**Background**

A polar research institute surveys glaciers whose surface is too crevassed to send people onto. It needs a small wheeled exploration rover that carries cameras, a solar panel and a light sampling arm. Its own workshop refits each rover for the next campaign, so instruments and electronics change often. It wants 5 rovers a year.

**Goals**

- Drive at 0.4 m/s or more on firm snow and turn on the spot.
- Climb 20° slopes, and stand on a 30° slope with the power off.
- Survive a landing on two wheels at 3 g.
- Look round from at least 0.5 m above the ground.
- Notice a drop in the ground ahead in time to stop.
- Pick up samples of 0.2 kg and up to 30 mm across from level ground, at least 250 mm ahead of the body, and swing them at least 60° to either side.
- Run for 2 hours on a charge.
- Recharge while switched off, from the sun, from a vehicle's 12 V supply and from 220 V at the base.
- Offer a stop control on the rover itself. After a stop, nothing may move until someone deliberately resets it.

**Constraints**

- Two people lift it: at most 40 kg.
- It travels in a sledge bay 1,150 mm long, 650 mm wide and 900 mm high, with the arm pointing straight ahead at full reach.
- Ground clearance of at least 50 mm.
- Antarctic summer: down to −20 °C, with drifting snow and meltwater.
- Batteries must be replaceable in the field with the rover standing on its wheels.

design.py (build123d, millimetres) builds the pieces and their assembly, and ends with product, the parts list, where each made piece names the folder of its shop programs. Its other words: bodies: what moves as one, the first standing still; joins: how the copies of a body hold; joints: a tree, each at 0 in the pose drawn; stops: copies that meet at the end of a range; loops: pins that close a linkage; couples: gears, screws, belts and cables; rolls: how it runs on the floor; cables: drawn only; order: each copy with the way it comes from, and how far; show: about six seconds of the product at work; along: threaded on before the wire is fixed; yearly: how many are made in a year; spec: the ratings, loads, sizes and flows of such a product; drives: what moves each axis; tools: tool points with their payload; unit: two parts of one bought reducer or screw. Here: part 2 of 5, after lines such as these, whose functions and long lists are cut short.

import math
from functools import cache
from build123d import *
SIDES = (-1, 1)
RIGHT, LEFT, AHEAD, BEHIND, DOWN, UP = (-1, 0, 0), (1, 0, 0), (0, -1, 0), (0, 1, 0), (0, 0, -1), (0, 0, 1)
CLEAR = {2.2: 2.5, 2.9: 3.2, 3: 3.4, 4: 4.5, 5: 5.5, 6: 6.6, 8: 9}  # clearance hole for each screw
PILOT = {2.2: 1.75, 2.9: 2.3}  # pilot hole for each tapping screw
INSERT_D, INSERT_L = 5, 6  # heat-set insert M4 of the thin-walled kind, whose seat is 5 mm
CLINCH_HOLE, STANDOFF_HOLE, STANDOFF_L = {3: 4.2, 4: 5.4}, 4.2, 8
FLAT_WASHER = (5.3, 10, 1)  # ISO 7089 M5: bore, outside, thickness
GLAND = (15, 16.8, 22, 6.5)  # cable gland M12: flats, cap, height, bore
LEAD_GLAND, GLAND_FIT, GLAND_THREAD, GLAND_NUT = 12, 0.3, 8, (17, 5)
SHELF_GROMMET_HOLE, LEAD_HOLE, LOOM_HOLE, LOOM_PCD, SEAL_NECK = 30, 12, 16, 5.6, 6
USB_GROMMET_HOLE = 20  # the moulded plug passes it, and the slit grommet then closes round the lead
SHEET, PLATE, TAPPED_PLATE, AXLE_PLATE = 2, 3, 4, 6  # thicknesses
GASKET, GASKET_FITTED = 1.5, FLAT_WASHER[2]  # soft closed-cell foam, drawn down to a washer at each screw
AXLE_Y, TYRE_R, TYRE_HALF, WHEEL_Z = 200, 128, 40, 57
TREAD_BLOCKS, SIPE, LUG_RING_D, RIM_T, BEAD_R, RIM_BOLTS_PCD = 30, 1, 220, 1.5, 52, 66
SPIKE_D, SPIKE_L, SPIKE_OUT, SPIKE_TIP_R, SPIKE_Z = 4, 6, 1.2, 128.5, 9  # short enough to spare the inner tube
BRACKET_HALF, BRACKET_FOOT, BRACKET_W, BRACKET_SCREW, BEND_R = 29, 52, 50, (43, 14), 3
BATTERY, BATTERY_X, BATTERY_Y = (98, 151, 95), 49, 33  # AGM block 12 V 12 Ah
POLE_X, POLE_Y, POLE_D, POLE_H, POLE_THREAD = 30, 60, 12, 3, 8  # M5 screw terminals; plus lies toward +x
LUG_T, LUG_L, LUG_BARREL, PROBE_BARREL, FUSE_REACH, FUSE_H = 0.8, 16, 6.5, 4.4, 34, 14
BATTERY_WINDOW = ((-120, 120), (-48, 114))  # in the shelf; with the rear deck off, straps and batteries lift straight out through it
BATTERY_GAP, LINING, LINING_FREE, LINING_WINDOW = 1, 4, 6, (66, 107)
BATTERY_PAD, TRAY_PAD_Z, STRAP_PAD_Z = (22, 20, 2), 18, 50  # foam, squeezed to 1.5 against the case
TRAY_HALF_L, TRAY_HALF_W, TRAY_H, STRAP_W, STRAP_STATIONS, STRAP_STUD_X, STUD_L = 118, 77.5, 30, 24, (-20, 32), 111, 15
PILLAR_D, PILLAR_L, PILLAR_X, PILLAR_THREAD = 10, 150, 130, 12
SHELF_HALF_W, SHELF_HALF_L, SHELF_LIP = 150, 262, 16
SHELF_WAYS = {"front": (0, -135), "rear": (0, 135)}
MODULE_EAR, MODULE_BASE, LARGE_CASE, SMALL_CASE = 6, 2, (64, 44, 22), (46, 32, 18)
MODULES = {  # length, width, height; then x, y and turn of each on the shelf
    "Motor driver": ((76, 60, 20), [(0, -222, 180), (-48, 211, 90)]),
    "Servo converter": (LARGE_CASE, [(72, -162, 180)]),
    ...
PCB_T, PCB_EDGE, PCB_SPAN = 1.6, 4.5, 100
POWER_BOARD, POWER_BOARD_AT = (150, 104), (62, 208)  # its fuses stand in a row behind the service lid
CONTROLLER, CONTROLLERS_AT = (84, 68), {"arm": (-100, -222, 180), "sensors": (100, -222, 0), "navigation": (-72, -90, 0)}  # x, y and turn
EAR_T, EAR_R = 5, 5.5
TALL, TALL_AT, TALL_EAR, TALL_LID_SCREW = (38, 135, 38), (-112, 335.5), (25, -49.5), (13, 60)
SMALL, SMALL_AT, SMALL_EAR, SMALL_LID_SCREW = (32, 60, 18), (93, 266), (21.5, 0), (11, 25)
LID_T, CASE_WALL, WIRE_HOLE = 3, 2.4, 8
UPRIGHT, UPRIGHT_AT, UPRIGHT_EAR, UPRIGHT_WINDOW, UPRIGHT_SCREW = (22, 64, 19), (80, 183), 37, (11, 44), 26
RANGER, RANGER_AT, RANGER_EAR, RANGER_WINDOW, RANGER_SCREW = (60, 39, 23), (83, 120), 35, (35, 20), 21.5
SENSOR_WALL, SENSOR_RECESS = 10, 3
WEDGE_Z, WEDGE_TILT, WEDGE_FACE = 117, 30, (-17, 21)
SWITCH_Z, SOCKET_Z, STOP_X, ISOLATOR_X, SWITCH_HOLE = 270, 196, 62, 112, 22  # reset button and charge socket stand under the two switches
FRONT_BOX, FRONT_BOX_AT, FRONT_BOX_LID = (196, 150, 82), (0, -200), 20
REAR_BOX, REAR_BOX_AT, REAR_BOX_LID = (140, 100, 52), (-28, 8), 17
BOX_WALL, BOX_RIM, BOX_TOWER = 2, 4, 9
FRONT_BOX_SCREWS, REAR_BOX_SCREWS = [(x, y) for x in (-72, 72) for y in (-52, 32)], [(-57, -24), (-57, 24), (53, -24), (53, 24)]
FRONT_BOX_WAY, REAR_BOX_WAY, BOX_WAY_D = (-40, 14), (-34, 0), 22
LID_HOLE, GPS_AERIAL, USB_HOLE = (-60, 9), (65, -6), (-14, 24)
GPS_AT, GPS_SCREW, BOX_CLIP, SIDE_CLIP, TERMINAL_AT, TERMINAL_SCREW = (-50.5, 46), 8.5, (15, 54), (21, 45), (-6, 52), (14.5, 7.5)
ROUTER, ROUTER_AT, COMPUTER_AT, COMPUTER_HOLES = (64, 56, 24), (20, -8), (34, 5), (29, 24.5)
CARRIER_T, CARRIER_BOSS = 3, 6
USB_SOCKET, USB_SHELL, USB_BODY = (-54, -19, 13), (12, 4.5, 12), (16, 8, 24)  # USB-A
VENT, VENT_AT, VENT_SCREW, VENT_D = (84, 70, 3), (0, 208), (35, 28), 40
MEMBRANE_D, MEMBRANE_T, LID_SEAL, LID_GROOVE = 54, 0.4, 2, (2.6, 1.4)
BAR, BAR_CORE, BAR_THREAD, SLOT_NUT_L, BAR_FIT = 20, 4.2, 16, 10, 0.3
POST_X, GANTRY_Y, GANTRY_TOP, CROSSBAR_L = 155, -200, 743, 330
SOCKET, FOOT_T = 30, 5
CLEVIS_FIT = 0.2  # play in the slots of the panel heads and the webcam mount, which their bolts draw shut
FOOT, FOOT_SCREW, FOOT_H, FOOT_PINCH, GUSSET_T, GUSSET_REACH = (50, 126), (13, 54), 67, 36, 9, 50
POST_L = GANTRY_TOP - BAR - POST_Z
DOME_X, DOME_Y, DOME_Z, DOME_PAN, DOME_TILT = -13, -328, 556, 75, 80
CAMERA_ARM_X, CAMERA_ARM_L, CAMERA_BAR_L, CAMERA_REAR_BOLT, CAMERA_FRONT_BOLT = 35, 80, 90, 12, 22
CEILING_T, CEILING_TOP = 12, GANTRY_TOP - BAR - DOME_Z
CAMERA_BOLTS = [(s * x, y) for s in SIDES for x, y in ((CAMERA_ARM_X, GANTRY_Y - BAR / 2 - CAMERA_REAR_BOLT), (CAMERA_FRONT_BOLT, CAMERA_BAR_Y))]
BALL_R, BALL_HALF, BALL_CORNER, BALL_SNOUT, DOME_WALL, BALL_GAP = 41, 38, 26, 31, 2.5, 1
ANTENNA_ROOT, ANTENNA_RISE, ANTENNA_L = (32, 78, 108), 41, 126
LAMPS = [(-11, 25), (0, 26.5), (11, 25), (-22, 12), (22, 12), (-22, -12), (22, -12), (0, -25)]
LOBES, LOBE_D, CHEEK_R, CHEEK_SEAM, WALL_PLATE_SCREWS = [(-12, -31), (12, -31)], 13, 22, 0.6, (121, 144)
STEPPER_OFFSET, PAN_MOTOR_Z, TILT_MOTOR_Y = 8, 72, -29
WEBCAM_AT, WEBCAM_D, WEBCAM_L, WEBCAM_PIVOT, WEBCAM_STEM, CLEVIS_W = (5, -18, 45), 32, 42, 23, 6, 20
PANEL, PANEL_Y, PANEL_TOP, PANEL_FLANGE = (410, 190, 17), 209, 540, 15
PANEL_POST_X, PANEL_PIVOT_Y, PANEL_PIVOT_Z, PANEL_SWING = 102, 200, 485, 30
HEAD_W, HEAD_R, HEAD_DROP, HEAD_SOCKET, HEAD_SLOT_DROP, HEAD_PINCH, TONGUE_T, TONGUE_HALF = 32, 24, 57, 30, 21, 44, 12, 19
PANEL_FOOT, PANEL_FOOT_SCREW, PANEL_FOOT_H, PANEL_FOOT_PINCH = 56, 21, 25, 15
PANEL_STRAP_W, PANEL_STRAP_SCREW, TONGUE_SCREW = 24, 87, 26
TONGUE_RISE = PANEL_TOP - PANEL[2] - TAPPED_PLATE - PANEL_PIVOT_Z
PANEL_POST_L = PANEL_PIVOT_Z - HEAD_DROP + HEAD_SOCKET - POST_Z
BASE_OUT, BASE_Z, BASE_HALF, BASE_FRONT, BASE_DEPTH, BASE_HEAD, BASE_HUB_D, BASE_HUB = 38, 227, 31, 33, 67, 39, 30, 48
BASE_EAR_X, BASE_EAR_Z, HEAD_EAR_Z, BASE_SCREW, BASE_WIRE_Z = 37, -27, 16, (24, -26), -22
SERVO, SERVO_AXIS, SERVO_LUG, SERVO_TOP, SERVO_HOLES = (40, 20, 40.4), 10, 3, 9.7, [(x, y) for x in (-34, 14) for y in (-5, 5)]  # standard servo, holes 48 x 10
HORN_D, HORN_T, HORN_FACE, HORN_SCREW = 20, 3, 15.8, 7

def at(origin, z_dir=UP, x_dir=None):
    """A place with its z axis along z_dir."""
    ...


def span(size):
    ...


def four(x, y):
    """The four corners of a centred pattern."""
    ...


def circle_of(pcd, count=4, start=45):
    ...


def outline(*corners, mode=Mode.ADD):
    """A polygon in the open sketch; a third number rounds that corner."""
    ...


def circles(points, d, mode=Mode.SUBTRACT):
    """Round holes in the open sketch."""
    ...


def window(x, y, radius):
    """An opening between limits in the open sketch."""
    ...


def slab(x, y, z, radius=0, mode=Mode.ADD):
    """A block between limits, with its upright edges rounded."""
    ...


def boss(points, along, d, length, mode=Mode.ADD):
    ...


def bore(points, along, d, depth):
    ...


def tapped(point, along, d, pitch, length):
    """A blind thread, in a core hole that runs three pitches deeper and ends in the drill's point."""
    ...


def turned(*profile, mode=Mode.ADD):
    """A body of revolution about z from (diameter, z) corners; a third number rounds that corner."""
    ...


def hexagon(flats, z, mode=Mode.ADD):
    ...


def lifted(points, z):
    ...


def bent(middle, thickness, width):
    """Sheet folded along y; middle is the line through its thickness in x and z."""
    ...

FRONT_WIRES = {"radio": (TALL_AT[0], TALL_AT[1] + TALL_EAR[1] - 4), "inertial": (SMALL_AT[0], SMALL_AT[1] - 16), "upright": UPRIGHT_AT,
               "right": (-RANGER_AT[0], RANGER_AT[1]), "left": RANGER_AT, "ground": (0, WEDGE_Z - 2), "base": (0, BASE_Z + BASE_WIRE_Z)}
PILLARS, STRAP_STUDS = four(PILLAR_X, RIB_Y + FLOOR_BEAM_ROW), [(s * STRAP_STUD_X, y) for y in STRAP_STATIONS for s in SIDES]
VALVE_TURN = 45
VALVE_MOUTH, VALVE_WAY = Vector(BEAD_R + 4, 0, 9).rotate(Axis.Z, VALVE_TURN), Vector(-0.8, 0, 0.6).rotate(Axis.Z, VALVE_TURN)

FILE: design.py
def tyre_room():
    """The air space inside the casing, in radius and width."""
    with BuildSketch() as room:
        with BuildLine():
            ThreePointArc((104, -33.5), (119.5, 0), (104, 33.5))
            for s in SIDES:
                ThreePointArc((64, s * 24), (90, s * 36), (104, s * 33.5))
                Polyline((64, s * 24), (BEAD_R, s * 19), (BEAD_R, 0))
        make_face()
    return room.sketch


# One spike on every other tread block of each row; z points outward from its foot
SPIKES = [at((*p, s * SPIKE_Z), (*p, 0)) for s, start in zip(SIDES, (18, 0)) for p in circle_of(2 * (SPIKE_TIP_R - SPIKE_L), TREAD_BLOCKS // 2, start)]


@cache
def make_tyre():
    pitch = 360 / TREAD_BLOCKS
    with BuildPart() as tread:
        with BuildSketch(Plane.YZ):
            with BuildLine():
                ThreePointArc((122.5, -25), (TYRE_R, 0), (122.5, 25))
                ThreePointArc((103, -36), (122, 0), (103, 36))
                for s in SIDES:
                    ThreePointArc((122.5, s * 25), (115, s * 35), (103, s * (TYRE_HALF + 0.5)))
                    Line((103, s * (TYRE_HALF + 0.5)), (103, s * 36))
            make_face()
        revolve(axis=Axis.Z)
        for s in SIDES:  # the ring across the shoulder lugs
            turned((LUG_RING_D - SIPE, s * 36.5), (LUG_RING_D + SIPE, s * 36.5), (LUG_RING_D + SIPE, s * 45), (LUG_RING_D - SIPE, s * 45), mode=Mode.SUBTRACT)
    half = [(4, -1.5), (11.8, 4.5), (11.8, 14), (5, 14), (5, 14 + SIPE), (11.8, 14 + SIPE), (11.5, 26), (2, 26)]
    block = [*half, (0, 22), *[(-u, v) for u, v in half[::-1]]]
    shoulder = [(9.5, 28.5), (8.5, 45), (-8.5, 45), (-9.5, 28.5)]
    with BuildPart() as blocks:
        for s, shift in zip(SIDES, (0, pitch / 2)):
            with BuildSketch(Plane.YZ.rotated((0, 0, shift)).offset(95)):
                for plan in (block, shoulder):
                    outline(*[(u, s * v) for u, v in plan])
            extrude(amount=40)
        add(tread.part, mode=Mode.INTERSECT)
    with BuildPart() as part:
        with BuildSketch(Plane.XZ.rotated((0, 0, pitch / 4))):
            with BuildLine():
                ThreePointArc((119, -24), (TYRE_R - 3.5, 0), (119, 24))
                for s in SIDES:
                    ThreePointArc((119, s * 24), (113, s * 32.5), (104, s * 38))
                    ThreePointArc((104, s * 38), (90, s * TYRE_HALF), (66, s * 30))
                    Polyline((66, s * 30), (62, s * 29), (BEAD_R + 2, s * 29), (BEAD_R, s * 27), (BEAD_R, 0))
            make_face()
            add(tyre_room(), mode=Mode.SUBTRACT)
        revolve(axis=Axis.Z)
        add([blocks.part.rotate(Axis.Z, k * pitch - 90, transform=True) for k in range(TREAD_BLOCKS)])
        with Locations(*SPIKES):
            Cylinder(SPIKE_D / 2, SPIKE_L, align=(Align.CENTER, Align.CENTER, Align.MIN), mode=Mode.SUBTRACT)
    return part.part


@cache
def make_tyre_spike():
    with BuildPart() as part:
        turned((0, 0), (SPIKE_D, 0), (SPIKE_D, SPIKE_L - SPIKE_OUT), (SPIKE_D / 2, SPIKE_L), (0, SPIKE_L))
    return part.part


@cache
def make_inner_tube():
    with BuildPart() as part:
        with BuildSketch(Plane.XZ.rotated((0, 0, VALVE_TURN))):
            with Locations((BEAD_R + 33.7, 0)):
                Circle(33.7)
                Circle(32.5, mode=Mode.SUBTRACT)
        revolve(axis=Axis.Z)
        boss([VALVE_MOUTH - VALVE_WAY], VALVE_WAY, 6, 26)
    return part.part


# ---------------------------------------------------------------- Batteries and electronics

TRAY_LINE = [(-TRAY_HALF_W, TRAY_H), (-TRAY_HALF_W, SHEET / 2), (TRAY_HALF_W, SHEET / 2), (TRAY_HALF_W, TRAY_H)]
STRAP_HALF, STRAP_RISE = BATTERY_X + BATTERY[0] / 2 + BATTERY_GAP + SHEET / 2, LINING + BATTERY[2] + SHEET / 2
STRAP_LINE = [(-TRAY_HALF_L, SHEET / 2), (-STRAP_HALF, SHEET / 2), (-STRAP_HALF, STRAP_RISE), (STRAP_HALF, STRAP_RISE), (STRAP_HALF, SHEET / 2), (TRAY_HALF_L, SHEET / 2)]
POLES = [(s * POLE_X, POLE_Y) for s in SIDES]
SHELF_LINE = [(-SHELF_HALF_W, -SHELF_LIP), (-SHELF_HALF_W, -SHEET / 2), (SHELF_HALF_W, -SHEET / 2), (SHELF_HALF_W, -SHELF_LIP)]


@cache
def make_battery_tray():
    with BuildPart() as part:
        bent(TRAY_LINE, SHEET, 2 * TRAY_HALF_L)
        bore([(y - BATTERY_Y, x, 0) for x, y in STRAP_STUDS], UP, CLEAR[5], SHEET)
        with BuildSketch(), GridLocations(0, 2 * BATTERY_X, 1, 2):
            RectangleRounded(*LINING_WINDOW[::-1], 8)
        extrude(amount=SHEET, mode=Mode.SUBTRACT)
    return part.part


@cache
def make_battery_lining():
    with BuildPart() as part:
        with BuildSketch():
            RectangleRounded(2 * BATTERY_X + BATTERY[0], BATTERY[1] - 8, 4)
            with GridLocations(2 * BATTERY_X, 0, 2, 1):
                RectangleRounded(*LINING_WINDOW, 8, mode=Mode.SUBTRACT)
        extrude(amount=LINING_FREE)
    return part.part


@cache
def make_battery_pad():
    with BuildPart() as part:
        slab(span(BATTERY_PAD[0]), span(BATTERY_PAD[1]), (0, BATTERY_PAD[2]), 2)
    return part.part


@cache
def make_battery_strap():
    with BuildPart() as part:
        bent(STRAP_LINE, SHEET, STRAP_W)
        bore([(s * STRAP_STUD_X, 0, 0) for s in SIDES], UP, CLEAR[5], SHEET)
    return part.part


@cache
def make_battery():
    width, length, height = BATTERY
    with BuildPart() as part:
        slab(span(width - 1), span(length - 1), (0, height - 14), 4)
        slab(span(width), span(length), (height - 14, height), 4)
        fillet(part.edges().group_by(Axis.Z)[-1] + part.edges().group_by(Axis.Z)[0], BEND_R)
        boss(lifted(POLES, height), UP, POLE_D, POLE_H)
        bore(lifted(POLES, height + POLE_H), DOWN, 5, POLE_THREAD)
    return part.part


@cache
def make_battery_fuse():
    """Its tongue lies on the plus terminal, with the screw's head down in a shroud; the lead leaves behind the fuse."""
    with BuildPart() as part:
        slab((-FUSE_REACH - 6, 8), span(16), (0, FUSE_H), 4)
        bore([(0, 0, 2 * LUG_T)], UP, 11, FUSE_H)
        bore([(0, 0, 0)], UP, FLAT_WASHER[0], 2 * LUG_T)
    return part.part


@cache
def make_shelf_pillar():
    with BuildPart() as part:
        turned((0, 0), (PILLAR_D - 1, 0), (PILLAR_D, 0.5), (PILLAR_D, PILLAR_L - 0.5), (PILLAR_D - 1, PILLAR_L), (0, PILLAR_L))
        tapped((0, 0, 0), UP, 5, 0.8, PILLAR_THREAD)
        tapped((0, 0, PILLAR_L), DOWN, 5, 0.8, PILLAR_THREAD)
    return part.part


def module_ears(size):
    return [(s * (size[0] / 2 + MODULE_EAR), 0) for s in SIDES]


def board_holes(size):
    x, y = size[0] / 2 - PCB_EDGE, size[1] / 2 - PCB_EDGE
    return four(x, y) + [(0, s * y) for s in SIDES if size[0] > PCB_SPAN]


MODULE_PLACES = {name: [Pos(x, y) * Rot(0, 0, turn) for x, y, turn in spots] for name, (_, spots) in MODULES.items()}
MODULE_SCREWS = [tuple((place * Pos(*ear)).position)[:2] for name, places in MODULE_PLACES.items() for place in places for ear in module_ears(MODULES[name][0])]
BOARD_SCREWS = [(x + u, y + v) for size, (x, y, *_) in [(POWER_BOARD, POWER_BOARD_AT), *((CONTROLLER, p) for p in CONTROLLERS_AT.values())] for u, v in board_holes(size)]


@cache
def make_shelf():
    with BuildPart() as part:
        bent(SHELF_LINE, SHEET, 2 * SHELF_HALF_L)
        for holes, d in ((PILLARS, CLEAR[5]), (MODULE_SCREWS, CLINCH_HOLE[3]), (BOARD_SCREWS, STANDOFF_HOLE), (SHELF_WAYS.values(), SHELF_GROMMET_HOLE)):
            bore(lifted(holes, 0), DOWN, d, SHEET)
        slab(*BATTERY_WINDOW, (-SHEET, 0), 8, Mode.SUBTRACT)
    return part.part


@cache
def make_module(size, finned=False):
    """A cased module with two ears and a plug-in terminal strip along its -y edge."""
    length, width, height = size
    with BuildPart() as part:
        slab(span(length + 4 * MODULE_EAR), span(width), (0, MODULE_BASE), 4)
        slab(span(length), span(width), (MODULE_BASE, height - 6), 2)
        slab(span(length - 4), (1 - width / 2, 11 - width / 2), (height - 6, height))
        if finned:
            with Locations((0, 7, height - 3)), GridLocations(7, 0, length // 7, 1):
                Box(2, width - 16, 6)
        bore(lifted(module_ears(size), 0), UP, CLEAR[3], MODULE_BASE)
    return part.part


def bare_board(size):
    with BuildPart() as part:
        with BuildSketch():
            RectangleRounded(*size, 3)
            circles(board_holes(size), 3.2)
        extrude(amount=PCB_T)
    return part.part


@cache
def make_power_board():
    return bare_board(POWER_BOARD)


@cache
def make_controller_board():
    return bare_board(CONTROLLER)


def switch_barrel():
    """The 22 mm barrel and the bezel that the panel switches share; the panel's face is z = 0."""
    turned((0, 4), (28, 4), (30, 0), (SWITCH_HOLE, 0), (SWITCH_HOLE, -14), (0, -14))


@cache
def make_stop_button():
    with BuildPart() as part:
        switch_barrel()
        turned((0, 4), (18, 4), (18, 12), (36, 13), (36, 18, 3), (0, 22))
        slab(span(16), span(14), (-40, -14), 2)
    return part.part


@cache
def make_isolator():
    with BuildPart() as part:
        switch_barrel()
        boss([(0, 0, 4)], UP, 14, 8)
        slab(span(8), span(38), (12, 26), 3)
        boss([(0, 0, -14)], DOWN, 21, 20)
        boss([(s * 5.5, 0, -34) for s in SIDES], DOWN, 5, 10)
    return part.part


@cache
def make_switch_nut():
    with BuildPart() as part:
        hexagon(28, (0, 5))
        bore([(0, 0, 0)], UP, SWITCH_HOLE, 5)
    return part.part


@cache
def make_reset_button():
    with BuildPart() as part:
        switch_barrel()
        boss([(0, 0, 4)], UP, 18, 1)
        slab(span(16), span(14), (-30, -14), 2)
    return part.part


SOCKET_MOUTH = 16


@cache
def make_charge_socket():
    """Two sleeves take the current of the 220 V charger, which stands outside; its plug bridges the other two."""
    with BuildPart() as part:
        switch_barrel()
        boss([(0, 0, -14)], DOWN, SOCKET_MOUTH, 8)
        bore([(0, 0, 4)], DOWN, SOCKET_MOUTH, 7)
        bore(lifted(circle_of(9), -3), DOWN, 2.5, 9)
    return part.part


@cache
def make_inlet_cap():
    with BuildPart() as part:
        turned((11, -2), (SOCKET_MOUTH - 1, -2), (SOCKET_MOUTH + 1, -0.5), (SOCKET_MOUTH + 1, 4), (26, 4), (26, 6.5, 1), (0, 6.5), (0, 4), (11, 4))
        slab(span(10), (-22, -10), (4, 6), 2)
    return part.part


@cache
def make_gland():
    """Its shoulder stands on z = 0, and its thread points to -z."""
    (flats, cap, height, bore_d), thread = GLAND, LEAD_GLAND
    with BuildPart() as part:
        turned((0, -GLAND_THREAD), (thread, -GLAND_THREAD), (thread, 5.5), (cap, 5.5), (cap, height - 6), (cap - 1, height - 4.5), (thread, height), (0, height))
        hexagon(flats, (0, 3.5))
        bore([(0, 0, height)], DOWN, bore_d, height + GLAND_THREAD)
    return part.part


@cache
def make_gland_nut():
    flats, height = GLAND_NUT
    with BuildPart() as part:
        hexagon(flats, (0, height))
        bore([(0, 0, 0)], UP, LEAD_GLAND, height)
    return part.part


@cache
def make_grommet(hole, bore_d):
    """For 2 mm sheet, whose face is z = 0."""
    with BuildPart() as part:
        turned((bore_d, 3), (hole + 6, 3, 2), (hole + 6, 0), (hole, 0), (hole, -SHEET), (hole + 4, -SHEET), (hole + 1, -SHEET - 2.5), (bore_d, -SHEET - 2.5))
    return part.part


@cache
def make_sealing_grommet(hole, lead, count=1):
    """For 2 mm sheet, whose face is z = 0; its neck closes on each lead."""
    with BuildPart() as part:
        turned((0, SEAL_NECK), (hole - 4, SEAL_NECK), (hole - 2, 3), (hole + 6, 2.5, 1.5), (hole + 6, 0), (hole, 0), (hole, -SHEET), (hole + 4, -SHEET), (hole + 1, -SHEET - 2.5), (0, -SHEET - 2.5))
        bore(lifted(circle_of(LOOM_PCD, count) if count > 1 else [(0, 0)], SEAL_NECK), DOWN, lead, 2 * SEAL_NECK)
    return part.part


@cache
def make_bush(hole, length, bore_d):
    """It is squeezed into a hole from one side; its flange stands on z = 0."""
    tight = hole + 0.6
    with BuildPart() as part:
        turned((bore_d, 1), (hole + 3, 1), (hole + 3, 0), (tight, 0), (tight, 0.8 - length), (hole - 1, -length), (bore_d, -length))
    return part.part


@cache
def make_ring_lug(stud, barrel):
    with BuildPart() as part:
        with BuildSketch():
            Circle(stud)
            outline((0, -2), (LUG_L - 1, -2), (LUG_L - 1, 2), (0, 2))
            Circle(stud / 2 + 0.15, mode=Mode.SUBTRACT)
        extrude(amount=LUG_T)
        boss([(LUG_L, 0, barrel / 2 + 0.2)], RIGHT, barrel, 8)
    return part.part


@cache
def make_cable_clip():
    with BuildPart() as part:
        slab(span(9), (-15, 5), (0, 5), 1)
        boss([(-4.5, -10, 5)], LEFT, 10, 9)
        bore([(-4.5, -10, 5)], LEFT, 7, 9)
        bore([(0, 0, 0)], UP, 3, 5)
    return part.part


# ---------------------------------------------------------------- Sensor housings; z points out of the front plate

def ears(pitch, y, height, thickness=EAR_T, turn=0):
    """A bar across the back of a housing, with a screw hole at each end."""
    with BuildSketch() as plan:
        with Locations(Pos(0, y) * Rot(0, 0, turn)):
            RectangleRounded(2 * (pitch + EAR_R), height, EAR_R - 1)
            circles([(s * pitch, 0) for s in SIDES], CLEAR[4])
    extrude(plan.sketch, thickness)


def lidded_case(size, ear, screw, screw_d, wire_y):
    width, height, depth = size
    with BuildPart() as part:
        slab(span(width), span(height), (0, depth), 3)
        ears(*ear, 20)
        slab(span(width - 2 * CASE_WALL), span(height - 2 * CASE_WALL), (CASE_WALL, depth), mode=Mode.SUBTRACT)
        for x, y in four(*screw):
            reach = screw_d + 0.5
            slab(sorted((x - math.copysign(reach, x), math.copysign(width / 2 - 1.5, x))), sorted((y - math.copysign(reach, y), math.copysign(height / 2 - 1.5, y))), (CASE_WALL, depth))
        bore(lifted(four(*screw), depth), DOWN, PILOT[screw_d], 12)
        bore([(0, wire_y, 0)], UP, WIRE_HOLE, CASE_WALL)
    return part.part


def case_lid(size, screw, screw_d):
    with BuildPart() as part:
        with BuildSketch():
            RectangleRounded(size[0], size[1], 3)
            circles(four(*screw), CLEAR[screw_d])
        extrude(amount=LID_T)
        chamfer(part.faces().sort_by(Axis.Z)[-1].outer_wire().edges(), 0.8)
    return part.part


@cache
def make_radio_housing():
    return lidded_case(TALL, TALL_EAR, TALL_LID_SCREW, 2.9, FRONT_WIRES["radio"][1] - TALL_AT[1])


@cache
def make_radio_lid():
    return case_lid(TALL, TALL_LID_SCREW, 2.9)


@cache
def make_inertial_housing():
    return lidded_case(SMALL, SMALL_EAR, SMALL_LID_SCREW, 2.2, FRONT_WIRES["inertial"][1] - SMALL_AT[1])


@cache
def make_inertial_lid():
    return case_lid(SMALL, SMALL_LID_SCREW, 2.2)


@cache
def make_radio_receiver():
    with BuildPart() as part:
        slab(span(26), span(46), (0, 14), 2)
        boss([(s * 5, 23, 7) for s in SIDES], BEHIND, 3, 44)
    return part.part


@cache
def make_inertial_sensor():
    with BuildPart() as part:
        slab(span(20), span(26), (0, PCB_T), 1)
        slab(span(5), (0, 5), (PCB_T, 3))
        slab(span(12), (-12, -7), (PCB_T, 8))
    return part.part


def windowed_case(size, window, screws, ear_pitch, ear_height, ear_turn):
    """Open at the back; the sensor is screwed behind its front wall."""
    width, height, depth = size
    with BuildPart() as part:
        slab(span(width), span(height), (0, depth), 3)
        chamfer(part.faces().sort_by(Axis.Z)[-1].edges(), 1.2)
        ears(ear_pitch, 0, ear_height, turn=ear_turn)
        slab(span(width - 2 * CASE_WALL), span(height - 2 * CASE_WALL), (0, depth - SENSOR_WALL), 1, Mode.SUBTRACT)
        slab(span(window[0] + 0.5), span(window[1] + 0.5), (0, depth), 2, Mode.SUBTRACT)
        bore(lifted(screws, depth - SENSOR_WALL), UP, PILOT[2.2], SENSOR_WALL - 1.5)
    return part.part


RANGER_SCREWS, UPRIGHT_SCREWS = [(s * RANGER_SCREW, 0) for s in SIDES], [(0, s * UPRIGHT_SCREW) for s in SIDES]


@cache
def make_ranger_housing():
    return windowed_case(RANGER, RANGER_WINDOW, RANGER_SCREWS, RANGER_EAR, 28, 0)


@cache
def make_upright_housing():
    return windowed_case(UPRIGHT, UPRIGHT_WINDOW, UPRIGHT_SCREWS, UPRIGHT_EAR, 14, 90)


def range_sensor(window, screws, lenses, lens_d, recess):
    """Its ears lie under z = 0."""
    face = SENSOR_WALL - recess
    with BuildPart() as part:
        slab(span(window[0]), span(window[1]), (-4, face), 2)
        with BuildSketch():
            SlotCenterPoint((0, 0), screws[1], 6)
            circles(screws, CLEAR[2.2])
        extrude(amount=-2)
        bore(lifted(lenses, face), DOWN, lens_d, 1)
    return part.part


@cache
def make_range_finder():
    return range_sensor(RANGER_WINDOW, RANGER_SCREWS, [(-8, 0), (8, 0)], 12, SENSOR_RECESS)


@cache
def make_infrared_sensor():
    return range_sensor(UPRIGHT_WINDOW, UPRIGHT_SCREWS, [(0, -11), (0, 11)], 7, 0.5)


WEDGE_SEAT = Pos(0, *WEDGE_FACE) * Rot(WEDGE_TILT, 0, 0)


@cache
def make_sensor_wedge():
    low, high = ((WEDGE_SEAT * Pos(0, s * RANGER[1] / 2)).position for s in SIDES)
    seat = Plane(WEDGE_SEAT)
    with BuildPart() as part:
        with BuildSketch(Plane.YZ):
            outline((-20, 0), (19, 0), (15, 18, 4), (high.Y, high.Z), (low.Y, low.Z))
        extrude(amount=RANGER[0] / 2, both=True)
        ears(RANGER_EAR, 0, 20)
        with BuildSketch(seat):
            RectangleRounded(2 * (RANGER_EAR + EAR_R), 14, 4)
        extrude(amount=-10)
        bore([seat.from_local_coords((s * RANGER_EAR, 0, 0)) for s in SIDES], -seat.z_dir, INSERT_D, 10)
        with BuildSketch(seat):
            RectangleRounded(16, 20, 3)
        extrude(amount=-40, mode=Mode.SUBTRACT)
    return part.part


# ---------------------------------------------------------------- Deck boxes and vent

# The boxes are catalogue enclosures with plain floors; their supplier drills the holes to order

def towers(size):
    return four(size[0] / 2 - BOX_TOWER, size[1] / 2 - BOX_TOWER)


def box_body(size, screws, way):
    """A moulded enclosure, open on top, with a rim and four screw towers."""
    length, width, height = size
    slab(span(length), span(width), (0, height), 6)
    slab(span(length + 2 * BOX_RIM), span(width + 2 * BOX_RIM), (height - 3, height), 8)
    slab(span(length - 2 * BOX_WALL), span(width - 2 * BOX_WALL), (BOX_WALL, height), 4, Mode.SUBTRACT)
    boss(lifted(towers(size), BOX_WALL), UP, 15, height - BOX_WALL)
    bore(lifted(towers(size), height), DOWN, PILOT[2.9], 14)
    bore(lifted(screws, 0), UP, CLEAR[4], BOX_WALL)
    bore([(*way, 0)], UP, BOX_WAY_D, BOX_WALL)


def seal_ring(size, width, z, mode=Mode.ADD):
    """A ring along the middle of a box's rim."""
    with BuildSketch(Plane.XY.offset(z[0])) as plan:
        RectangleRounded(size[0] + 1.5 + width, size[1] + 1.5 + width, 6.5 + width / 2)
        RectangleRounded(size[0] + 1.5 - width, size[1] + 1.5 - width, 6.5 - width / 2, mode=Mode.SUBTRACT)
    extrude(plan.sketch, z[1] - z[0], mode=mode)


@cache
def make_lid_seal(size):
    with BuildPart() as part:
        seal_ring(size, LID_SEAL, (LID_GROOVE[1] - LID_SEAL, LID_GROOVE[1]))
    return part.part


def box_lid(size, height):
    length, width, _ = size
    slab(span(length), span(width), (0, height), 6)
    fillet(edges().group_by(Axis.Z)[-1], 2.5)
    slab(span(length + 2 * BOX_RIM - 1), span(width + 2 * BOX_RIM - 1), (0, 5), 8)
    slab(span(length - 2 * BOX_WALL), span(width - 2 * BOX_WALL), (0, height - BOX_WALL), 4, Mode.SUBTRACT)
    boss(lifted(towers(size), 0), UP, 15, height - BOX_WALL)
    bore(lifted(towers(size), 0), UP, CLEAR[2.9], height)
    bore(lifted(towers(size), height), DOWN, 7, height - 4)
    seal_ring(size, LID_GROOVE[0], (0, LID_GROOVE[1]), Mode.SUBTRACT)


BOX_FRONT = at((0, -FRONT_BOX[1] / 2, 0), AHEAD, LEFT)
BOX_SIDE = at((-FRONT_BOX[0] / 2, 0, 0), RIGHT, AHEAD)
GPS_HOLES, TERMINAL_HOLES = [(s * GPS_SCREW, 0) for s in SIDES], [(s * TERMINAL_SCREW[0], s * TERMINAL_SCREW[1]) for s in SIDES]
GPS_PLACE, TERMINAL_PLACE = BOX_FRONT * Pos(*GPS_AT), BOX_SIDE * Pos(-TERMINAL_AT[0], TERMINAL_AT[1])
CLIP_PLACES = [BOX_FRONT * Pos(*BOX_CLIP), at((FRONT_BOX[0] / 2, *SIDE_CLIP), LEFT, BEHIND)]
BOX_WALL_SCREWS = [*(GPS_PLACE * Pos(*p) for p in GPS_HOLES), *(TERMINAL_PLACE * Pos(*p) for p in TERMINAL_HOLES), *CLIP_PLACES]
ROUTER_SCREWS = [(ROUTER_AT[0] + u, ROUTER_AT[1] + v) for u, v in module_ears(ROUTER)]
COMPUTER_SCREWS = [(COMPUTER_AT[0] + u, COMPUTER_AT[1] + v) for u, v in four(*COMPUTER_HOLES)]
CARRIER_TOP = BOX_WALL + CARRIER_T + CARRIER_BOSS


@cache
def make_front_box():
    with BuildPart() as part:
        box_body(FRONT_BOX, FRONT_BOX_SCREWS, FRONT_BOX_WAY)
        for place in BOX_WALL_SCREWS:
            bore([place.position], -place.z_axis.direction, CLEAR[3], BOX_WALL)
    return part.part


@cache
def make_front_box_lid():
    with BuildPart() as part:
        box_lid(FRONT_BOX, FRONT_BOX_LID)
        bore([(*LID_HOLE, FRONT_BOX_LID)], DOWN, LEAD_HOLE, BOX_WALL)
        bore([(*GPS_AERIAL, FRONT_BOX_LID)], DOWN, 8.4, BOX_WALL)
    return part.part


@cache
def make_rear_box():
    with BuildPart() as part:
        box_body(REAR_BOX, REAR_BOX_SCREWS, REAR_BOX_WAY)
        bore([(-REAR_BOX[0] / 2, *USB_HOLE)], LEFT, USB_GROMMET_HOLE, BOX_WALL)
    return part.part


@cache
def make_rear_box_lid():
    with BuildPart() as part:
        box_lid(REAR_BOX, REAR_BOX_LID)
    return part.part


def carrier(x, y, windows, box_screws, screws, screw_d, boss_d):
    """A frame on a box's floor, under the heads of the box's own screws, with bosses for tapping screws."""
    with BuildPart() as part:
        with BuildSketch():
            outline(*[(u, v, 3) for u, v in ((x[0], y[0]), (x[1], y[0]), (x[1], y[1]), (x[0], y[1]))])
            circles(box_screws, CLEAR[4])
            for opening in windows:
                window(*opening, 4)
        extrude(amount=CARRIER_T)
        boss(lifted(screws, CARRIER_T), UP, boss_d, CARRIER_BOSS)
        bore(lifted(screws, 0), UP, PILOT[screw_d], CARRIER_T + CARRIER_BOSS)
    return part.part


@cache
def make_router_carrier():
    return carrier(span(158), (-59, 39), [((-64, -25), (-44, 29)), ((-10, 50), (-44, 29))], FRONT_BOX_SCREWS, ROUTER_SCREWS, 2.9, 9)


@cache
def make_computer_carrier():
    return carrier((-64, 67), span(66), [((-49, -4), span(36)), ((12, 44), span(36))], REAR_BOX_SCREWS, COMPUTER_SCREWS, 2.2, 6)


@cache
def make_usb_plug():
    """Its shoulder stands on z = 0, and its shell points to -z."""
    with BuildPart() as part:
        slab(span(USB_BODY[0]), span(USB_BODY[1]), (0, USB_BODY[2]), 2)
        slab(span(USB_SHELL[0]), span(USB_SHELL[1]), (-USB_SHELL[2], 0))
    return part.part


@cache
def make_computer():  # 85 x 56 board with holes at 58 x 49
    face, socket_y, socket_z = USB_SOCKET
    with BuildPart() as part:
        slab((-52.5, 32.5), span(56), (0, PCB_T), 3)
        for y, height in (((-26, -12), 16), ((-8, 6), 16), ((10, 26), 14)):
            slab((face, -35), y, (PCB_T, height))
        slab((face, face + USB_SHELL[2]), [socket_y + v for v in span(USB_SHELL[0])], [socket_z + v for v in span(USB_SHELL[1] - 0.04)], mode=Mode.SUBTRACT)  # its springs grip the shell
        slab((-4, 11), (-8, 7), (PCB_T, 10))
        slab((-25, 25), (22, 27), (PCB_T, 10))
        bore(lifted(four(*COMPUTER_HOLES), 0), UP, 2.7, PCB_T)
    return part.part


@cache
def make_gps_receiver():
    with BuildPart() as part:
        slab(span(30), span(26), (-10, 0), 2)
        boss([(0, 13, -5)], BEHIND, 6, 7)
        bore(lifted(GPS_HOLES, 0), DOWN, 3, 6)
    return part.part


@cache
def make_terminal_block():
    with BuildPart() as part:
        slab(span(40), span(24), (-7, 0), 2)
        with Locations((0, 0, -10)), GridLocations(7, 0, 4, 1):
            Box(5, 12, 6)
        bore(lifted(TERMINAL_HOLES, 0), DOWN, 3, 6)
    return part.part


@cache
def make_gps_aerial():
    with BuildPart() as part:
        turned((0, 8), (19, 8, 1.5), (24, 0), (8, 0), (8, -9), (0, -9))
    return part.part


@cache
def make_aerial_nut():
    with BuildPart() as part:
        hexagon(13, (0, 4))
        bore([(0, 0, 0)], UP, 8, 4)
    return part.part


@cache
def make_vent_cover():
    length, width, thickness = VENT
    with BuildPart() as part:
        with BuildSketch():
            RectangleRounded(length, width, 4)
            circles(four(*VENT_SCREW), CLEAR[3])
            for y, reach in ((-14, 20), (-7, 32), (0, 36), (7, 32), (14, 20)):
                with Locations((0, y)):
                    SlotOverall(reach, 3, mode=Mode.SUBTRACT)
        extrude(amount=thickness)
        bore([(0, 0, 0)], UP, MEMBRANE_D + 0.4, GASKET_FITTED + MEMBRANE_T)
    return part.part


@cache
def make_vent_gasket():
    with BuildPart() as part:
        with BuildSketch():
            Circle(MEMBRANE_D / 2)
            Circle(VENT_D / 2, mode=Mode.SUBTRACT)
        extrude(amount=GASKET)
    return part.part


@cache
def make_vent_membrane():
    with BuildPart() as part:
        boss([(0, 0, 0)], UP, MEMBRANE_D, MEMBRANE_T)
    return part.part


# ---------------------------------------------------------------- Gantry and panel

def bar_outline():
    """The corners of the 20 x 20 slotted section."""
    half = BAR / 2
    slot = [(half - 0.8, half), (3.1, half), (3.1, 8.2), (5.5, 8.2), (5.5, 6.6), (2.8, 3.9)]
    face = slot + [(-x, y) for x, y in slot[::-1]]
    return [p for turn in ((1, 0), (0, 1), (-1, 0), (0, -1)) for p in [(x * turn[0] - y * turn[1], x * turn[1] + y * turn[0]) for x, y in face]]


# Each bar: length, tapped ends, and cross holes as (station, direction, diameter)
# The screw of each foot runs on from its slot nut through the post's core, and pins the post in its socket
BARS = {
    "Gantry post": (POST_L, [1], [(FOOT_PINCH - FOOT_T, LEFT, CLEAR[5])]),
    "Crossbar": (CROSSBAR_L, [], [(CROSSBAR_L / 2 + s * POST_X, BEHIND, CLEAR[5]) for s in SIDES]),
    "Camera arm": (CAMERA_ARM_L, [1], [(CAMERA_REAR_BOLT, BEHIND, CLEAR[4])]),
    "Camera bar": (CAMERA_BAR_L, [], [(CAMERA_BAR_L / 2 + s * x, way, d) for s in SIDES for x, way, d in ((CAMERA_ARM_X, LEFT, CLEAR[5]), (CAMERA_FRONT_BOLT, BEHIND, CLEAR[4]))]),
    "Panel post": (PANEL_POST_L, [1], [(PANEL_FOOT_PINCH - FOOT_T, LEFT, CLEAR[5])]),
}


def bar(name):
    length, ends, holes = BARS[name]
    with BuildPart() as part:
        with BuildSketch():
            outline(*bar_outline())
            Circle(BAR_CORE / 2, mode=Mode.SUBTRACT)
        extrude(amount=length)
        for end in ends:
            bore([(0, 0, end * length)], DOWN if end else UP, 5, BAR_THREAD)
        for z, along, d in holes:
            bore([Vector(0, 0, z) - Vector(along) * BAR / 2], along, d, BAR)
    return part.part


@cache
def make_gantry_post():
    return bar("Gantry post")


@cache
def make_crossbar():
    return bar("Crossbar")


@cache
def make_camera_arm():
    return bar("Camera arm")


@cache
def make_camera_bar():
    return bar("Camera bar")


@cache
def make_panel_post():
    return bar("Panel post")


@cache
def make_slot_nut():
    """The bar's face is z = 0 and its slot runs along y."""
    half = [(2.9, -0.6), (2.9, -1.8), (5, -1.8), (5, -3.3), (3.2, -5)]
    with BuildPart() as part:
        with BuildSketch(Plane.XZ):
            outline(*half, *[(-x, z) for x, z in half[::-1]])
        extrude(amount=SLOT_NUT_L / 2, both=True)
        bore([(0, 0, 0)], DOWN, 5, 5)
    return part.part


CORNER_T, CORNER_HOLE = 3, 12

@cache
def make_bar_corner():
    with BuildPart() as part:
        with BuildSketch():
            outline((0, 0), (BAR, 0), (BAR, CORNER_T), (CORNER_T, BAR), (0, BAR))
        extrude(amount=8.5, both=True)
        slab((CORNER_T, BAR), (CORNER_T, BAR), span(12), mode=Mode.SUBTRACT)
        bore([(CORNER_HOLE, 0, 0)], BEHIND, CLEAR[5], CORNER_T)
        bore([(0, CORNER_HOLE, 0)], LEFT, CLEAR[5], CORNER_T)
    return part.part


def bar_socket(z, mouth):
    """A pocket for the extrusion, with a lead-in at the end that is its mouth."""
    size = BAR + BAR_FIT
    slab(span(size), span(size), z, mode=Mode.SUBTRACT)
    with BuildSketch(Plane.XY.offset(mouth)) as lead:
        Rectangle(size + 1.6, size + 1.6)
    extrude(lead.sketch, 0.8 if mouth == z[0] else -0.8, taper=45, mode=Mode.SUBTRACT)


@cache
def make_gantry_foot():
    with BuildPart() as part:
        with BuildSketch():
            RectangleRounded(*FOOT, 3)
            circles(four(*FOOT_SCREW), CLEAR[4])
        extrude(amount=FOOT_T)
        with BuildSketch(Plane.YZ):
            outline((-GUSSET_REACH, FOOT_T), (GUSSET_REACH, FOOT_T), (SOCKET / 2, FOOT_H - 3), (-SOCKET / 2, FOOT_H - 3))
        extrude(amount=GUSSET_T / 2, both=True)
        slab(span(SOCKET), span(SOCKET), (FOOT_T, FOOT_H), 1.5)
        bar_socket((FOOT_T, FOOT_H), FOOT_H)
        bore([(0, 0, FOOT_PINCH)], LEFT, CLEAR[5], SOCKET)
    return part.part


@cache
def make_panel_foot():
    with BuildPart() as part:
        with BuildSketch():
            RectangleRounded(PANEL_FOOT, PANEL_FOOT, 3)
            circles(four(PANEL_FOOT_SCREW, PANEL_FOOT_SCREW), CLEAR[4])
        extrude(amount=FOOT_T)
        slab(span(SOCKET), span(SOCKET), (FOOT_T, PANEL_FOOT_H), 1.5)
        bar_socket((FOOT_T, PANEL_FOOT_H), PANEL_FOOT_H)
        bore([(0, 0, PANEL_FOOT_PINCH)], LEFT, CLEAR[5], SOCKET)
    return part.part


HEAD_SCREW_SINK = 3


@cache
def make_panel_head():
    with BuildPart() as part:
        with BuildSketch(Plane.YZ):
            outline((-HEAD_R, -HEAD_DROP), (HEAD_R, -HEAD_DROP), (HEAD_R, HEAD_R, 18), (-HEAD_R, HEAD_R, 18))
            Circle(CLEAR[5] / 2, mode=Mode.SUBTRACT)
        extrude(amount=HEAD_W / 2, both=True)
        slab(span(TONGUE_T + CLEVIS_FIT), span(2 * HEAD_R), (-HEAD_SLOT_DROP, HEAD_R), mode=Mode.SUBTRACT)
        bar_socket((-HEAD_DROP, HEAD_SOCKET - HEAD_DROP), -HEAD_DROP)
        bore([(0, 0, -HEAD_SLOT_DROP)], DOWN, CLEAR[5], HEAD_SOCKET)
        bore([(0, -HEAD_R, -HEAD_PINCH)], BEHIND, CLEAR[5], HEAD_R)
        bore([(0, -HEAD_R, -HEAD_PINCH)], BEHIND, 11, HEAD_SCREW_SINK)
    return part.part


@cache
def make_panel_tongue():
    """Its heels meet the floor of the head's slot at each end of the swing."""
    swing = math.radians(PANEL_SWING)
    heel = (HEAD_SLOT_DROP - TONGUE_HALF * math.sin(swing)) / math.cos(swing)
    with BuildPart() as part:
        with BuildSketch(Plane.YZ):
            outline((-TONGUE_HALF, -heel), (TONGUE_HALF, -heel), (TONGUE_HALF, TONGUE_RISE), (-TONGUE_HALF, TONGUE_RISE))
            Circle(CLEAR[5] / 2, mode=Mode.SUBTRACT)
        extrude(amount=TONGUE_T / 2, both=True)
        slab(span(PANEL_STRAP_W), span(2 * TONGUE_SCREW + 14), (TONGUE_RISE - FOOT_T, TONGUE_RISE), 3)
        bore([(0, s * TONGUE_SCREW, TONGUE_RISE) for s in SIDES], DOWN, CLEAR[4], FOOT_T)
    return part.part


@cache
def make_panel_strap():
    with BuildPart() as part:
        with BuildSketch():
            RectangleRounded(PANEL_STRAP_W, PANEL[1] - 2, 3)
            circles([(0, s * PANEL_STRAP_SCREW) for s in SIDES], CLEAR[4])
            circles([(0, PANEL_PIVOT_Y - PANEL_Y + s * TONGUE_SCREW) for s in SIDES], 4)
        extrude(amount=TAPPED_PLATE)
    return part.part


PANEL_NUTS, PANEL_WALL, LAMINATE_T = four(PANEL_POST_X, PANEL_STRAP_SCREW), 1.5, 4


@cache
def make_panel_frame():
    length, width, height = PANEL
    with BuildPart() as part:
        slab(span(length), span(width), (0, height))
        for margin, z in ((PANEL_FLANGE, (0, PANEL_WALL)), (PANEL_WALL, (PANEL_WALL, height - PANEL_WALL)), (9, (height - PANEL_WALL, height))):
            slab(span(length - 2 * margin), span(width - 2 * margin), z, mode=Mode.SUBTRACT)
        boss(lifted(PANEL_NUTS, PANEL_WALL), UP, 7, 5)
        bore(lifted(PANEL_NUTS, 0), UP, 4, PANEL_WALL + 5)
    return part.part


PANEL_BOX_AT = (-52, -40)


@cache
def make_panel_laminate():
    length, width, height = PANEL
    top = height - PANEL_WALL
    with BuildPart() as part:
        slab(span(length - 2 * PANEL_WALL), span(width - 2 * PANEL_WALL), (top - LAMINATE_T, top))
        with Locations((0, 0, top)), GridLocations(42.5, 42, 9, 4):
            Box(40.5, 40, 0.6, mode=Mode.SUBTRACT)
        with Locations((*PANEL_BOX_AT, top - LAMINATE_T)):
            Box(50, 40, 11, align=(Align.CENTER, Align.CENTER, Align.MAX))
    return part.part


@cache
def make_webcam_mount():
    x, y, z = WEBCAM_AT
    with BuildPart() as part:
        slab((-17, 17), (-34, 14), (0, FOOT_T), 2)
        slab((x - CLEVIS_W / 2, x + CLEVIS_W / 2), (-34, -8), (FOOT_T, z - WEBCAM_D / 2 - 1), 2)
        slab([x + u for u in span(WEBCAM_STEM + CLEVIS_FIT)], (-34, -8), (z - WEBCAM_PIVOT - 6, z), mode=Mode.SUBTRACT)
        bore([(x - CLEVIS_W / 2, y, z - WEBCAM_PIVOT)], LEFT, CLEAR[3], CLEVIS_W)
        bore([(0, 0, 0)], UP, CLEAR[5], FOOT_T)
    return part.part


RING_Z = (8, 14)


@cache
def make_webcam():
    """It looks along +z, and its stem points to -y."""
    front = WEBCAM_L / 2
    with BuildPart() as part:
        turned((0, -front), (WEBCAM_D, -front, 7), (WEBCAM_D, RING_Z[0]), (WEBCAM_D - 4, RING_Z[0]), (WEBCAM_D - 4, front, 2), (20, front), (14, front - 3), (0, front - 2))
        slab(span(WEBCAM_STEM), (-WEBCAM_PIVOT - 6, -15), span(14))
        bore([(-WEBCAM_STEM / 2, -WEBCAM_PIVOT, 0)], LEFT, CLEAR[3], WEBCAM_STEM)
    return part.part


@cache
def make_focus_ring():
    with BuildPart() as part:
        turned((WEBCAM_D - 4, RING_Z[0]), (WEBCAM_D + 1, RING_Z[0]), (WEBCAM_D + 1, RING_Z[1], 1), (WEBCAM_D - 4, RING_Z[1]))
        bore(lifted(circle_of(WEBCAM_D + 2, 18), RING_Z[0]), UP, 2.4, RING_Z[1] - RING_Z[0])
    return part.part


@cache
def make_cable_tie(length, width, radius):
    """Drawn tight round a bar of that section."""
    with BuildPart() as part:
        slab(span(length + 2), span(width + 2), span(4), radius + 1)
        slab((-length / 2 - 5, -length / 2), (width / 2 - 7, width / 2 - 2), span(5), 1)
        slab(span(length), span(width), span(5), radius, Mode.SUBTRACT)
    return part.part


# ---------------------------------------------------------------- Dome camera; its origin is where pan and tilt cross

SKIRT_Z, SHOULDER_RING_Z, DOME_TOP, BULKHEAD_Z, NECK_D, TRUNNION_D = 48, 103, 130, 62, 24, 12
DOME_WALL_PLATE, WALL_PLATE_W, CEILING_PLATE, DOME_WIRE_Z, YOKE_RISE = (94, 108), 54, (17, 128), 116, 6


def sunk_screw(mouth, along):
    """A bought unit's own screw: a cross-recessed head down in its well."""
    with BuildPart() as well:
        turned((0, 0), (6, 0), (6, 3), (4.6, 3), (4.6, 2.2), (3, 1.4), (0, 1.4))
        for a, b in ((2.6, 0.6), (0.6, 2.6)):
            slab(span(a), span(b), (1, 2.4))
    add(at(mouth, along) * well.part, mode=Mode.SUBTRACT)


@cache
def make_dome_bracket():
    """Cap, arm, wall plate and ceiling plate in one moulding."""
    wall, under = DOME_WALL_PLATE, CEILING_TOP - CEILING_T
    with BuildPart() as part:
        with BuildSketch(Plane.XZ):
            with BuildLine():
                ThreePointArc((48, SHOULDER_RING_Z), (27, DOME_TOP - 6.5), (0, DOME_TOP))
                Polyline((0, DOME_TOP), (0, SHOULDER_RING_Z), (48, SHOULDER_RING_Z))
            make_face()
        revolve(axis=Axis.Z)
        for y, width, low, high in ((14, 34, 107, 127), (60, 42, 104.5, 128), (wall[0] + 1, 48, 82, 128)):
            with BuildSketch(Plane.XZ.offset(-y)), Locations((0, (low + high) / 2)):
                RectangleRounded(width, high - low, 8)
        loft(ruled=True)
        slab(span(WALL_PLATE_W), wall, (71, under), 6)
        slab(span(88), CEILING_PLATE, (under, CEILING_TOP), 5)
        with BuildSketch(Plane.YZ):
            outline((44, under), (wall[0], under), (wall[0], under - 15))
        extrude(amount=15, both=True)
        boss([(3 - ANTENNA_ROOT[0], *ANTENNA_ROOT[1:])], LEFT, 16, 2 * ANTENNA_ROOT[0] - 6)
        for s in SIDES:
            bore([(s * (ANTENNA_ROOT[0] - 7), *ANTENNA_ROOT[1:])], (s, 0, 0), 14, 7)
        turned((0, SHOULDER_RING_Z), (88, SHOULDER_RING_Z), (52, DOME_TOP - 9.5), (0, DOME_TOP - 4), mode=Mode.SUBTRACT)
        bore([(0, 20, DOME_WIRE_Z)], BEHIND, 14, wall[1])
        bore([(0, -36, DOME_TOP)], DOWN, 5, 14)
        bore([(x, y - DOME_Y, under) for x, y in CAMERA_BOLTS], UP, CLEAR[4], CEILING_T)
        sunk_screw((0, CEILING_PLATE[0], under + CEILING_T / 2), BEHIND)
        for s in SIDES:
            for z in WALL_PLATE_SCREWS:
                sunk_screw((s * WALL_PLATE_W / 2, sum(wall) / 2, z), (-s, 0, 0))
    return part.part


@cache
def make_dome_housing():
    with BuildPart() as part:
        turned((114, SKIRT_Z), (106, SHOULDER_RING_Z, 6), (88, SHOULDER_RING_Z), (88, SHOULDER_RING_Z - DOME_WALL), (101, SHOULDER_RING_Z - DOME_WALL, 3), (106.6, BULKHEAD_Z + DOME_WALL),
               (NECK_D + 0.2, BULKHEAD_Z + DOME_WALL), (NECK_D + 0.2, BULKHEAD_Z), (107, BULKHEAD_Z), (109, SKIRT_Z))
        boss([(-STEPPER_OFFSET, s * 18.5, BULKHEAD_Z + DOME_WALL) for s in SIDES], UP, 6, PAN_MOTOR_Z - BULKHEAD_Z - DOME_WALL)
        boss([(s * 34, 0, BULKHEAD_Z + DOME_WALL) for s in SIDES], UP, 6, 94 - BULKHEAD_Z - DOME_WALL)
    return part.part


@cache
def make_dome_board():
    with BuildPart() as part:
        slab(span(74), span(40), (94, 94 + PCB_T), 4)
        slab((-20, 0), span(16), (94 + PCB_T, 98))
        slab(span(16), (-18, -10), (94 + PCB_T, 98))
    return part.part


def ball_section(gap, mode=Mode.ADD):
    RectangleRounded(2 * (BALL_HALF + gap), 2 * (BALL_R + gap), BALL_CORNER + gap, mode=mode)


def yoke_shape(under=0, mode=Mode.ADD):
    """The yoke's round body, or what lies so far under its skin."""
    r = 49 - under
    with BuildSketch(Plane.XZ) as section:
        with BuildLine():
            Polyline((0, YOKE_RISE - r), (0, 57), (r + 3.5, 57), (r, YOKE_RISE))
            CenterArc((0, YOKE_RISE), r, 0, -90)
        make_face()
    revolve(section.sketch, Axis.Z, mode=mode)


@cache
def make_dome_yoke():
    """The ball looks along +x and tilts about y."""
    cheek = BALL_HALF + BALL_GAP
    with BuildPart() as seam:  # round the cover of each cheek
        with BuildSketch(Plane.XZ), Locations((0, YOKE_RISE + 40)):
            SlotCenterToCenter(80, 2 * CHEEK_R + CHEEK_SEAM, rotation=90)
            SlotCenterToCenter(80, 2 * CHEEK_R - CHEEK_SEAM, rotation=90, mode=Mode.SUBTRACT)
        extrude(amount=60, both=True)
        yoke_shape(CHEEK_SEAM, Mode.SUBTRACT)
    with BuildPart() as part:
        yoke_shape()
        add(seam.part, mode=Mode.SUBTRACT)
        with BuildSketch(Plane.YZ):
            ball_section(BALL_GAP)
            outline((-cheek, 0), (cheek, 0), (cheek, -60), (-cheek, -60))
        extrude(amount=60, both=True, mode=Mode.SUBTRACT)
        turned((32, 45), (98, 45), (99, 57), (32, 57), mode=Mode.SUBTRACT)
        turned((0, 57), (30, 57), (30, BULKHEAD_Z - 0.1), (NECK_D, BULKHEAD_Z - 0.1), (NECK_D, BULKHEAD_Z + DOME_WALL + 0.1), (28, BULKHEAD_Z + DOME_WALL + 0.1), (28, 67), (0, 67))
        for s in SIDES:
            boss([(0, s * (BALL_HALF - DOME_WALL - 1), 0)], (0, s, 0), TRUNNION_D, 6)
        bore([(0, DOME_WALL + 1 - BALL_HALF, 0)], AHEAD, 5, 4.5)
        bore([(0, 0, 67)], DOWN, 5, 5)
        bore([(0, BALL_HALF - 4, 0)], BEHIND, 8, 10)
        slab(span(5), (40, 46.5), (-3, 50), mode=Mode.SUBTRACT)
        slab(span(5), (5, 10.5), (47, 67), mode=Mode.SUBTRACT)
        slab(span(5), (5, 20), (47, 56), mode=Mode.SUBTRACT)
    return part.part


@cache
def make_dome_ball():
    with BuildPart() as part:
        for gap, mode in ((0, Mode.ADD), (-DOME_WALL, Mode.SUBTRACT)):
            with BuildSketch(Plane.YZ) as section:
                ball_section(gap)
            extrude(amount=BALL_SNOUT, mode=mode)
            with BuildSketch(Plane.YZ):
                add(section.sketch_local)
                split(bisect_by=Plane.XZ, keep=Keep.BOTTOM)
            revolve(axis=Axis.Y, revolution_arc=-180, mode=mode)
        with BuildSketch(Plane.YZ.offset(BALL_SNOUT)):
            ball_section(-1)
            RectangleRounded(58, 66, 16, mode=Mode.SUBTRACT)
            circles(LOBES, LOBE_D, Mode.ADD)
            circles(LOBES[:1], 4)  # the light sensor
        extrude(amount=-3)
        boss([(-STEPPER_OFFSET, TILT_MOTOR_Y, s * 17.5) for s in SIDES], AHEAD, 6, 7)
        bore([(0, -BALL_HALF, 0)], BEHIND, TRUNNION_D + 0.2, 2 * BALL_HALF)
        bore([(BALL_SNOUT, y, -36) for y in (-8, -4, 0, 4, 8)], RIGHT, 2, 3)
    return part.part


@cache
def make_dome_face():
    with BuildPart() as part:
        with BuildSketch(Plane.YZ.offset(BALL_SNOUT - 3)):
            RectangleRounded(58, 66, 16)
            circles(LAMPS, 9)
            circles(LOBES, LOBE_D)
            Circle(13, mode=Mode.SUBTRACT)
        extrude(amount=2)
    return part.part


@cache
def make_dome_lamps():
    with BuildPart() as part:
        with BuildSketch(Plane.YZ.offset(BALL_SNOUT - 5)):
            RectangleRounded(57, 65, 16)
            Circle(13, mode=Mode.SUBTRACT)
        extrude(amount=2)
        boss([(BALL_SNOUT - 3, y, z) for y, z in LAMPS], LEFT, 9, 2.5)
    return part.part


LENS_BOARD = (9.4, 11)


@cache
def make_dome_lens():
    with BuildPart() as part:
        boss([(BALL_SNOUT - 1, 0, 0)], RIGHT, 26, 8)
        boss([(BALL_SNOUT - 9, 0, 0)], RIGHT, 15, BALL_SNOUT - 9 - LENS_BOARD[1])
        slab(LENS_BOARD, span(38), span(38))
        bore([(BALL_SNOUT - 1, 0, 0)], RIGHT, 14, 1.5)
    return part.part


@cache
def make_stepper():
    with BuildPart() as part:
        boss([(-STEPPER_OFFSET, 0, 0)], DOWN, 28, 19)
        with BuildSketch(), Locations((-STEPPER_OFFSET, 0)):
            SlotCenterToCenter(35, 7, rotation=90)
        extrude(amount=-1)
        slab((-STEPPER_OFFSET - 17, -STEPPER_OFFSET - 12), span(14), (-17, 0))
        bore([(0, 0, 0)], DOWN, 5.06, 6)
    return part.part


@cache
def make_stepper_shaft():
    with BuildPart() as part:
        boss([(0, 0, -5.9)], UP, 5, 15.9)
    return part.part


@cache
def make_antenna():
    """It rises along z from its knuckle."""
    with BuildPart() as part:
        turned((0, 0), (13, 0), (13, 24), (12.4, 25), (10.5, ANTENNA_L, 4), (0, ANTENNA_L))
        Sphere(7)
    return part.part


BARREL_D, BARREL_L = 5.5, 9.5  # DC connector 5.5 x 2.1
SOCKET_GROOVES = {"Network socket": ((0.06, 6.5), (0.14, 8), (0.8, 16.5), (0.88, 16.5)), "Audio socket": ((0.08, 5), (0.2, 6.5), (0.6, 10))}  # share of the length, and diameter


@cache
def make_cable_end(name):
    """A moulded plug or socket; its cable enters at z = 0."""
    d, length, *_ = PLUGS[name]
    with BuildPart() as part:
        turned((0, 0), (6, 0), (d, 0.35 * length), (d, 0.75 * length), (d - 2, 0.75 * length), (d - 2, length), (0, length))
        for share, neck in SOCKET_GROOVES.get(name, ()):
            turned((neck, share * length), (d + 1, share * length), (d + 1, share * length + 1), (neck, share * length + 1), mode=Mode.SUBTRACT)
        if name == "Camera plug":
            boss([(0, 0, length)], UP, BARREL_D, BARREL_L)
        if name == "Camera socket":
            bore([(0, 0, length)], DOWN, BARREL_D + 0.4, BARREL_L)
        if name == "Network socket":
            slab(span(11.9), span(8.2), (length - 14, length), mode=Mode.SUBTRACT)
        if name == "Audio socket":
            bore([(0, 0, length)], DOWN, 3.6, 14)
        if name == "Charging plug":
            slab(span(d + 4), span(d), (0.35 * length, length), 2)
            bore([(s * 3.6, 0, length) for s in SIDES], DOWN, 4.4, 8)
    return part.part


# ---------------------------------------------------------------- Arm; along each link x points outward and y is the hinge

@cache
def make_servo():
    """The top of its lugs is z = 0, and its output points to +z."""
    length, width, height = SERVO
    with BuildPart() as part:
        slab((SERVO_AXIS - length, SERVO_AXIS), span(width), (SERVO_TOP - height, SERVO_TOP), 1.5)
        slab((SERVO_AXIS - length - 7, SERVO_AXIS + 7), span(width - 1), (-SERVO_LUG, 0), 2)
        bore(lifted(SERVO_HOLES, 0), DOWN, 3.4, SERVO_LUG)
        bore(lifted([(x + SERVO_AXIS - length / 2, y) for x, y in four(17, 7)], SERVO_TOP - height), UP, 3.4, 1.5)
        bore([(0, 0, SERVO_TOP)], DOWN, 6.06, 8)
    return part.part


HORN_HOLES = [(0, s * HORN_SCREW) for s in SIDES]


@cache
def make_servo_horn():
    under = HORN_FACE - HORN_T
    with BuildPart() as part:
        turned((0, SERVO_TOP - 7.9), (6, SERVO_TOP - 7.9), (6, SERVO_TOP + 0.1), (9, SERVO_TOP + 0.1), (9, under), (HORN_D, under), (HORN_D, HORN_FACE), (0, HORN_FACE))
        bore(lifted(HORN_HOLES, under), UP, 3, HORN_T)
    return part.part


def base_plan(wall=0):
    half, front = BASE_HALF - wall, wall - BASE_FRONT
    outline((-half, BASE_OUT - wall), (-half, front, 7 - wall), (half, front, 7 - wall), (half, BASE_OUT - wall))


def base_ears(low, high, screw_z):
    """Lugs against the front plate, sloped below so that they print."""
    reach = BASE_EAR_X + 6
    half = [(BASE_HALF, low - (reach - BASE_HALF) * (low < 0)), (reach, low, 2 * (low < 0)), (reach, high, 3 * (high > 0))]
    with BuildSketch(Plane.XZ.offset(-BASE_OUT)) as plan:
        outline(*half, *[(-x, *rest) for x, *rest in half[::-1]])
        circles([(s * BASE_EAR_X, screw_z) for s in SIDES], CLEAR[4])
    extrude(plan.sketch, EAR_T)


BASE_SCREWS = [(s * BASE_SCREW[0], BASE_SCREW[1]) for s in SIDES]
BASE_SERVO = Pos(0, 0, SERVO_LUG) * Rot(0, 0, -90)
BASE_SERVO_HOLES = [(y, -x) for x, y in SERVO_HOLES]
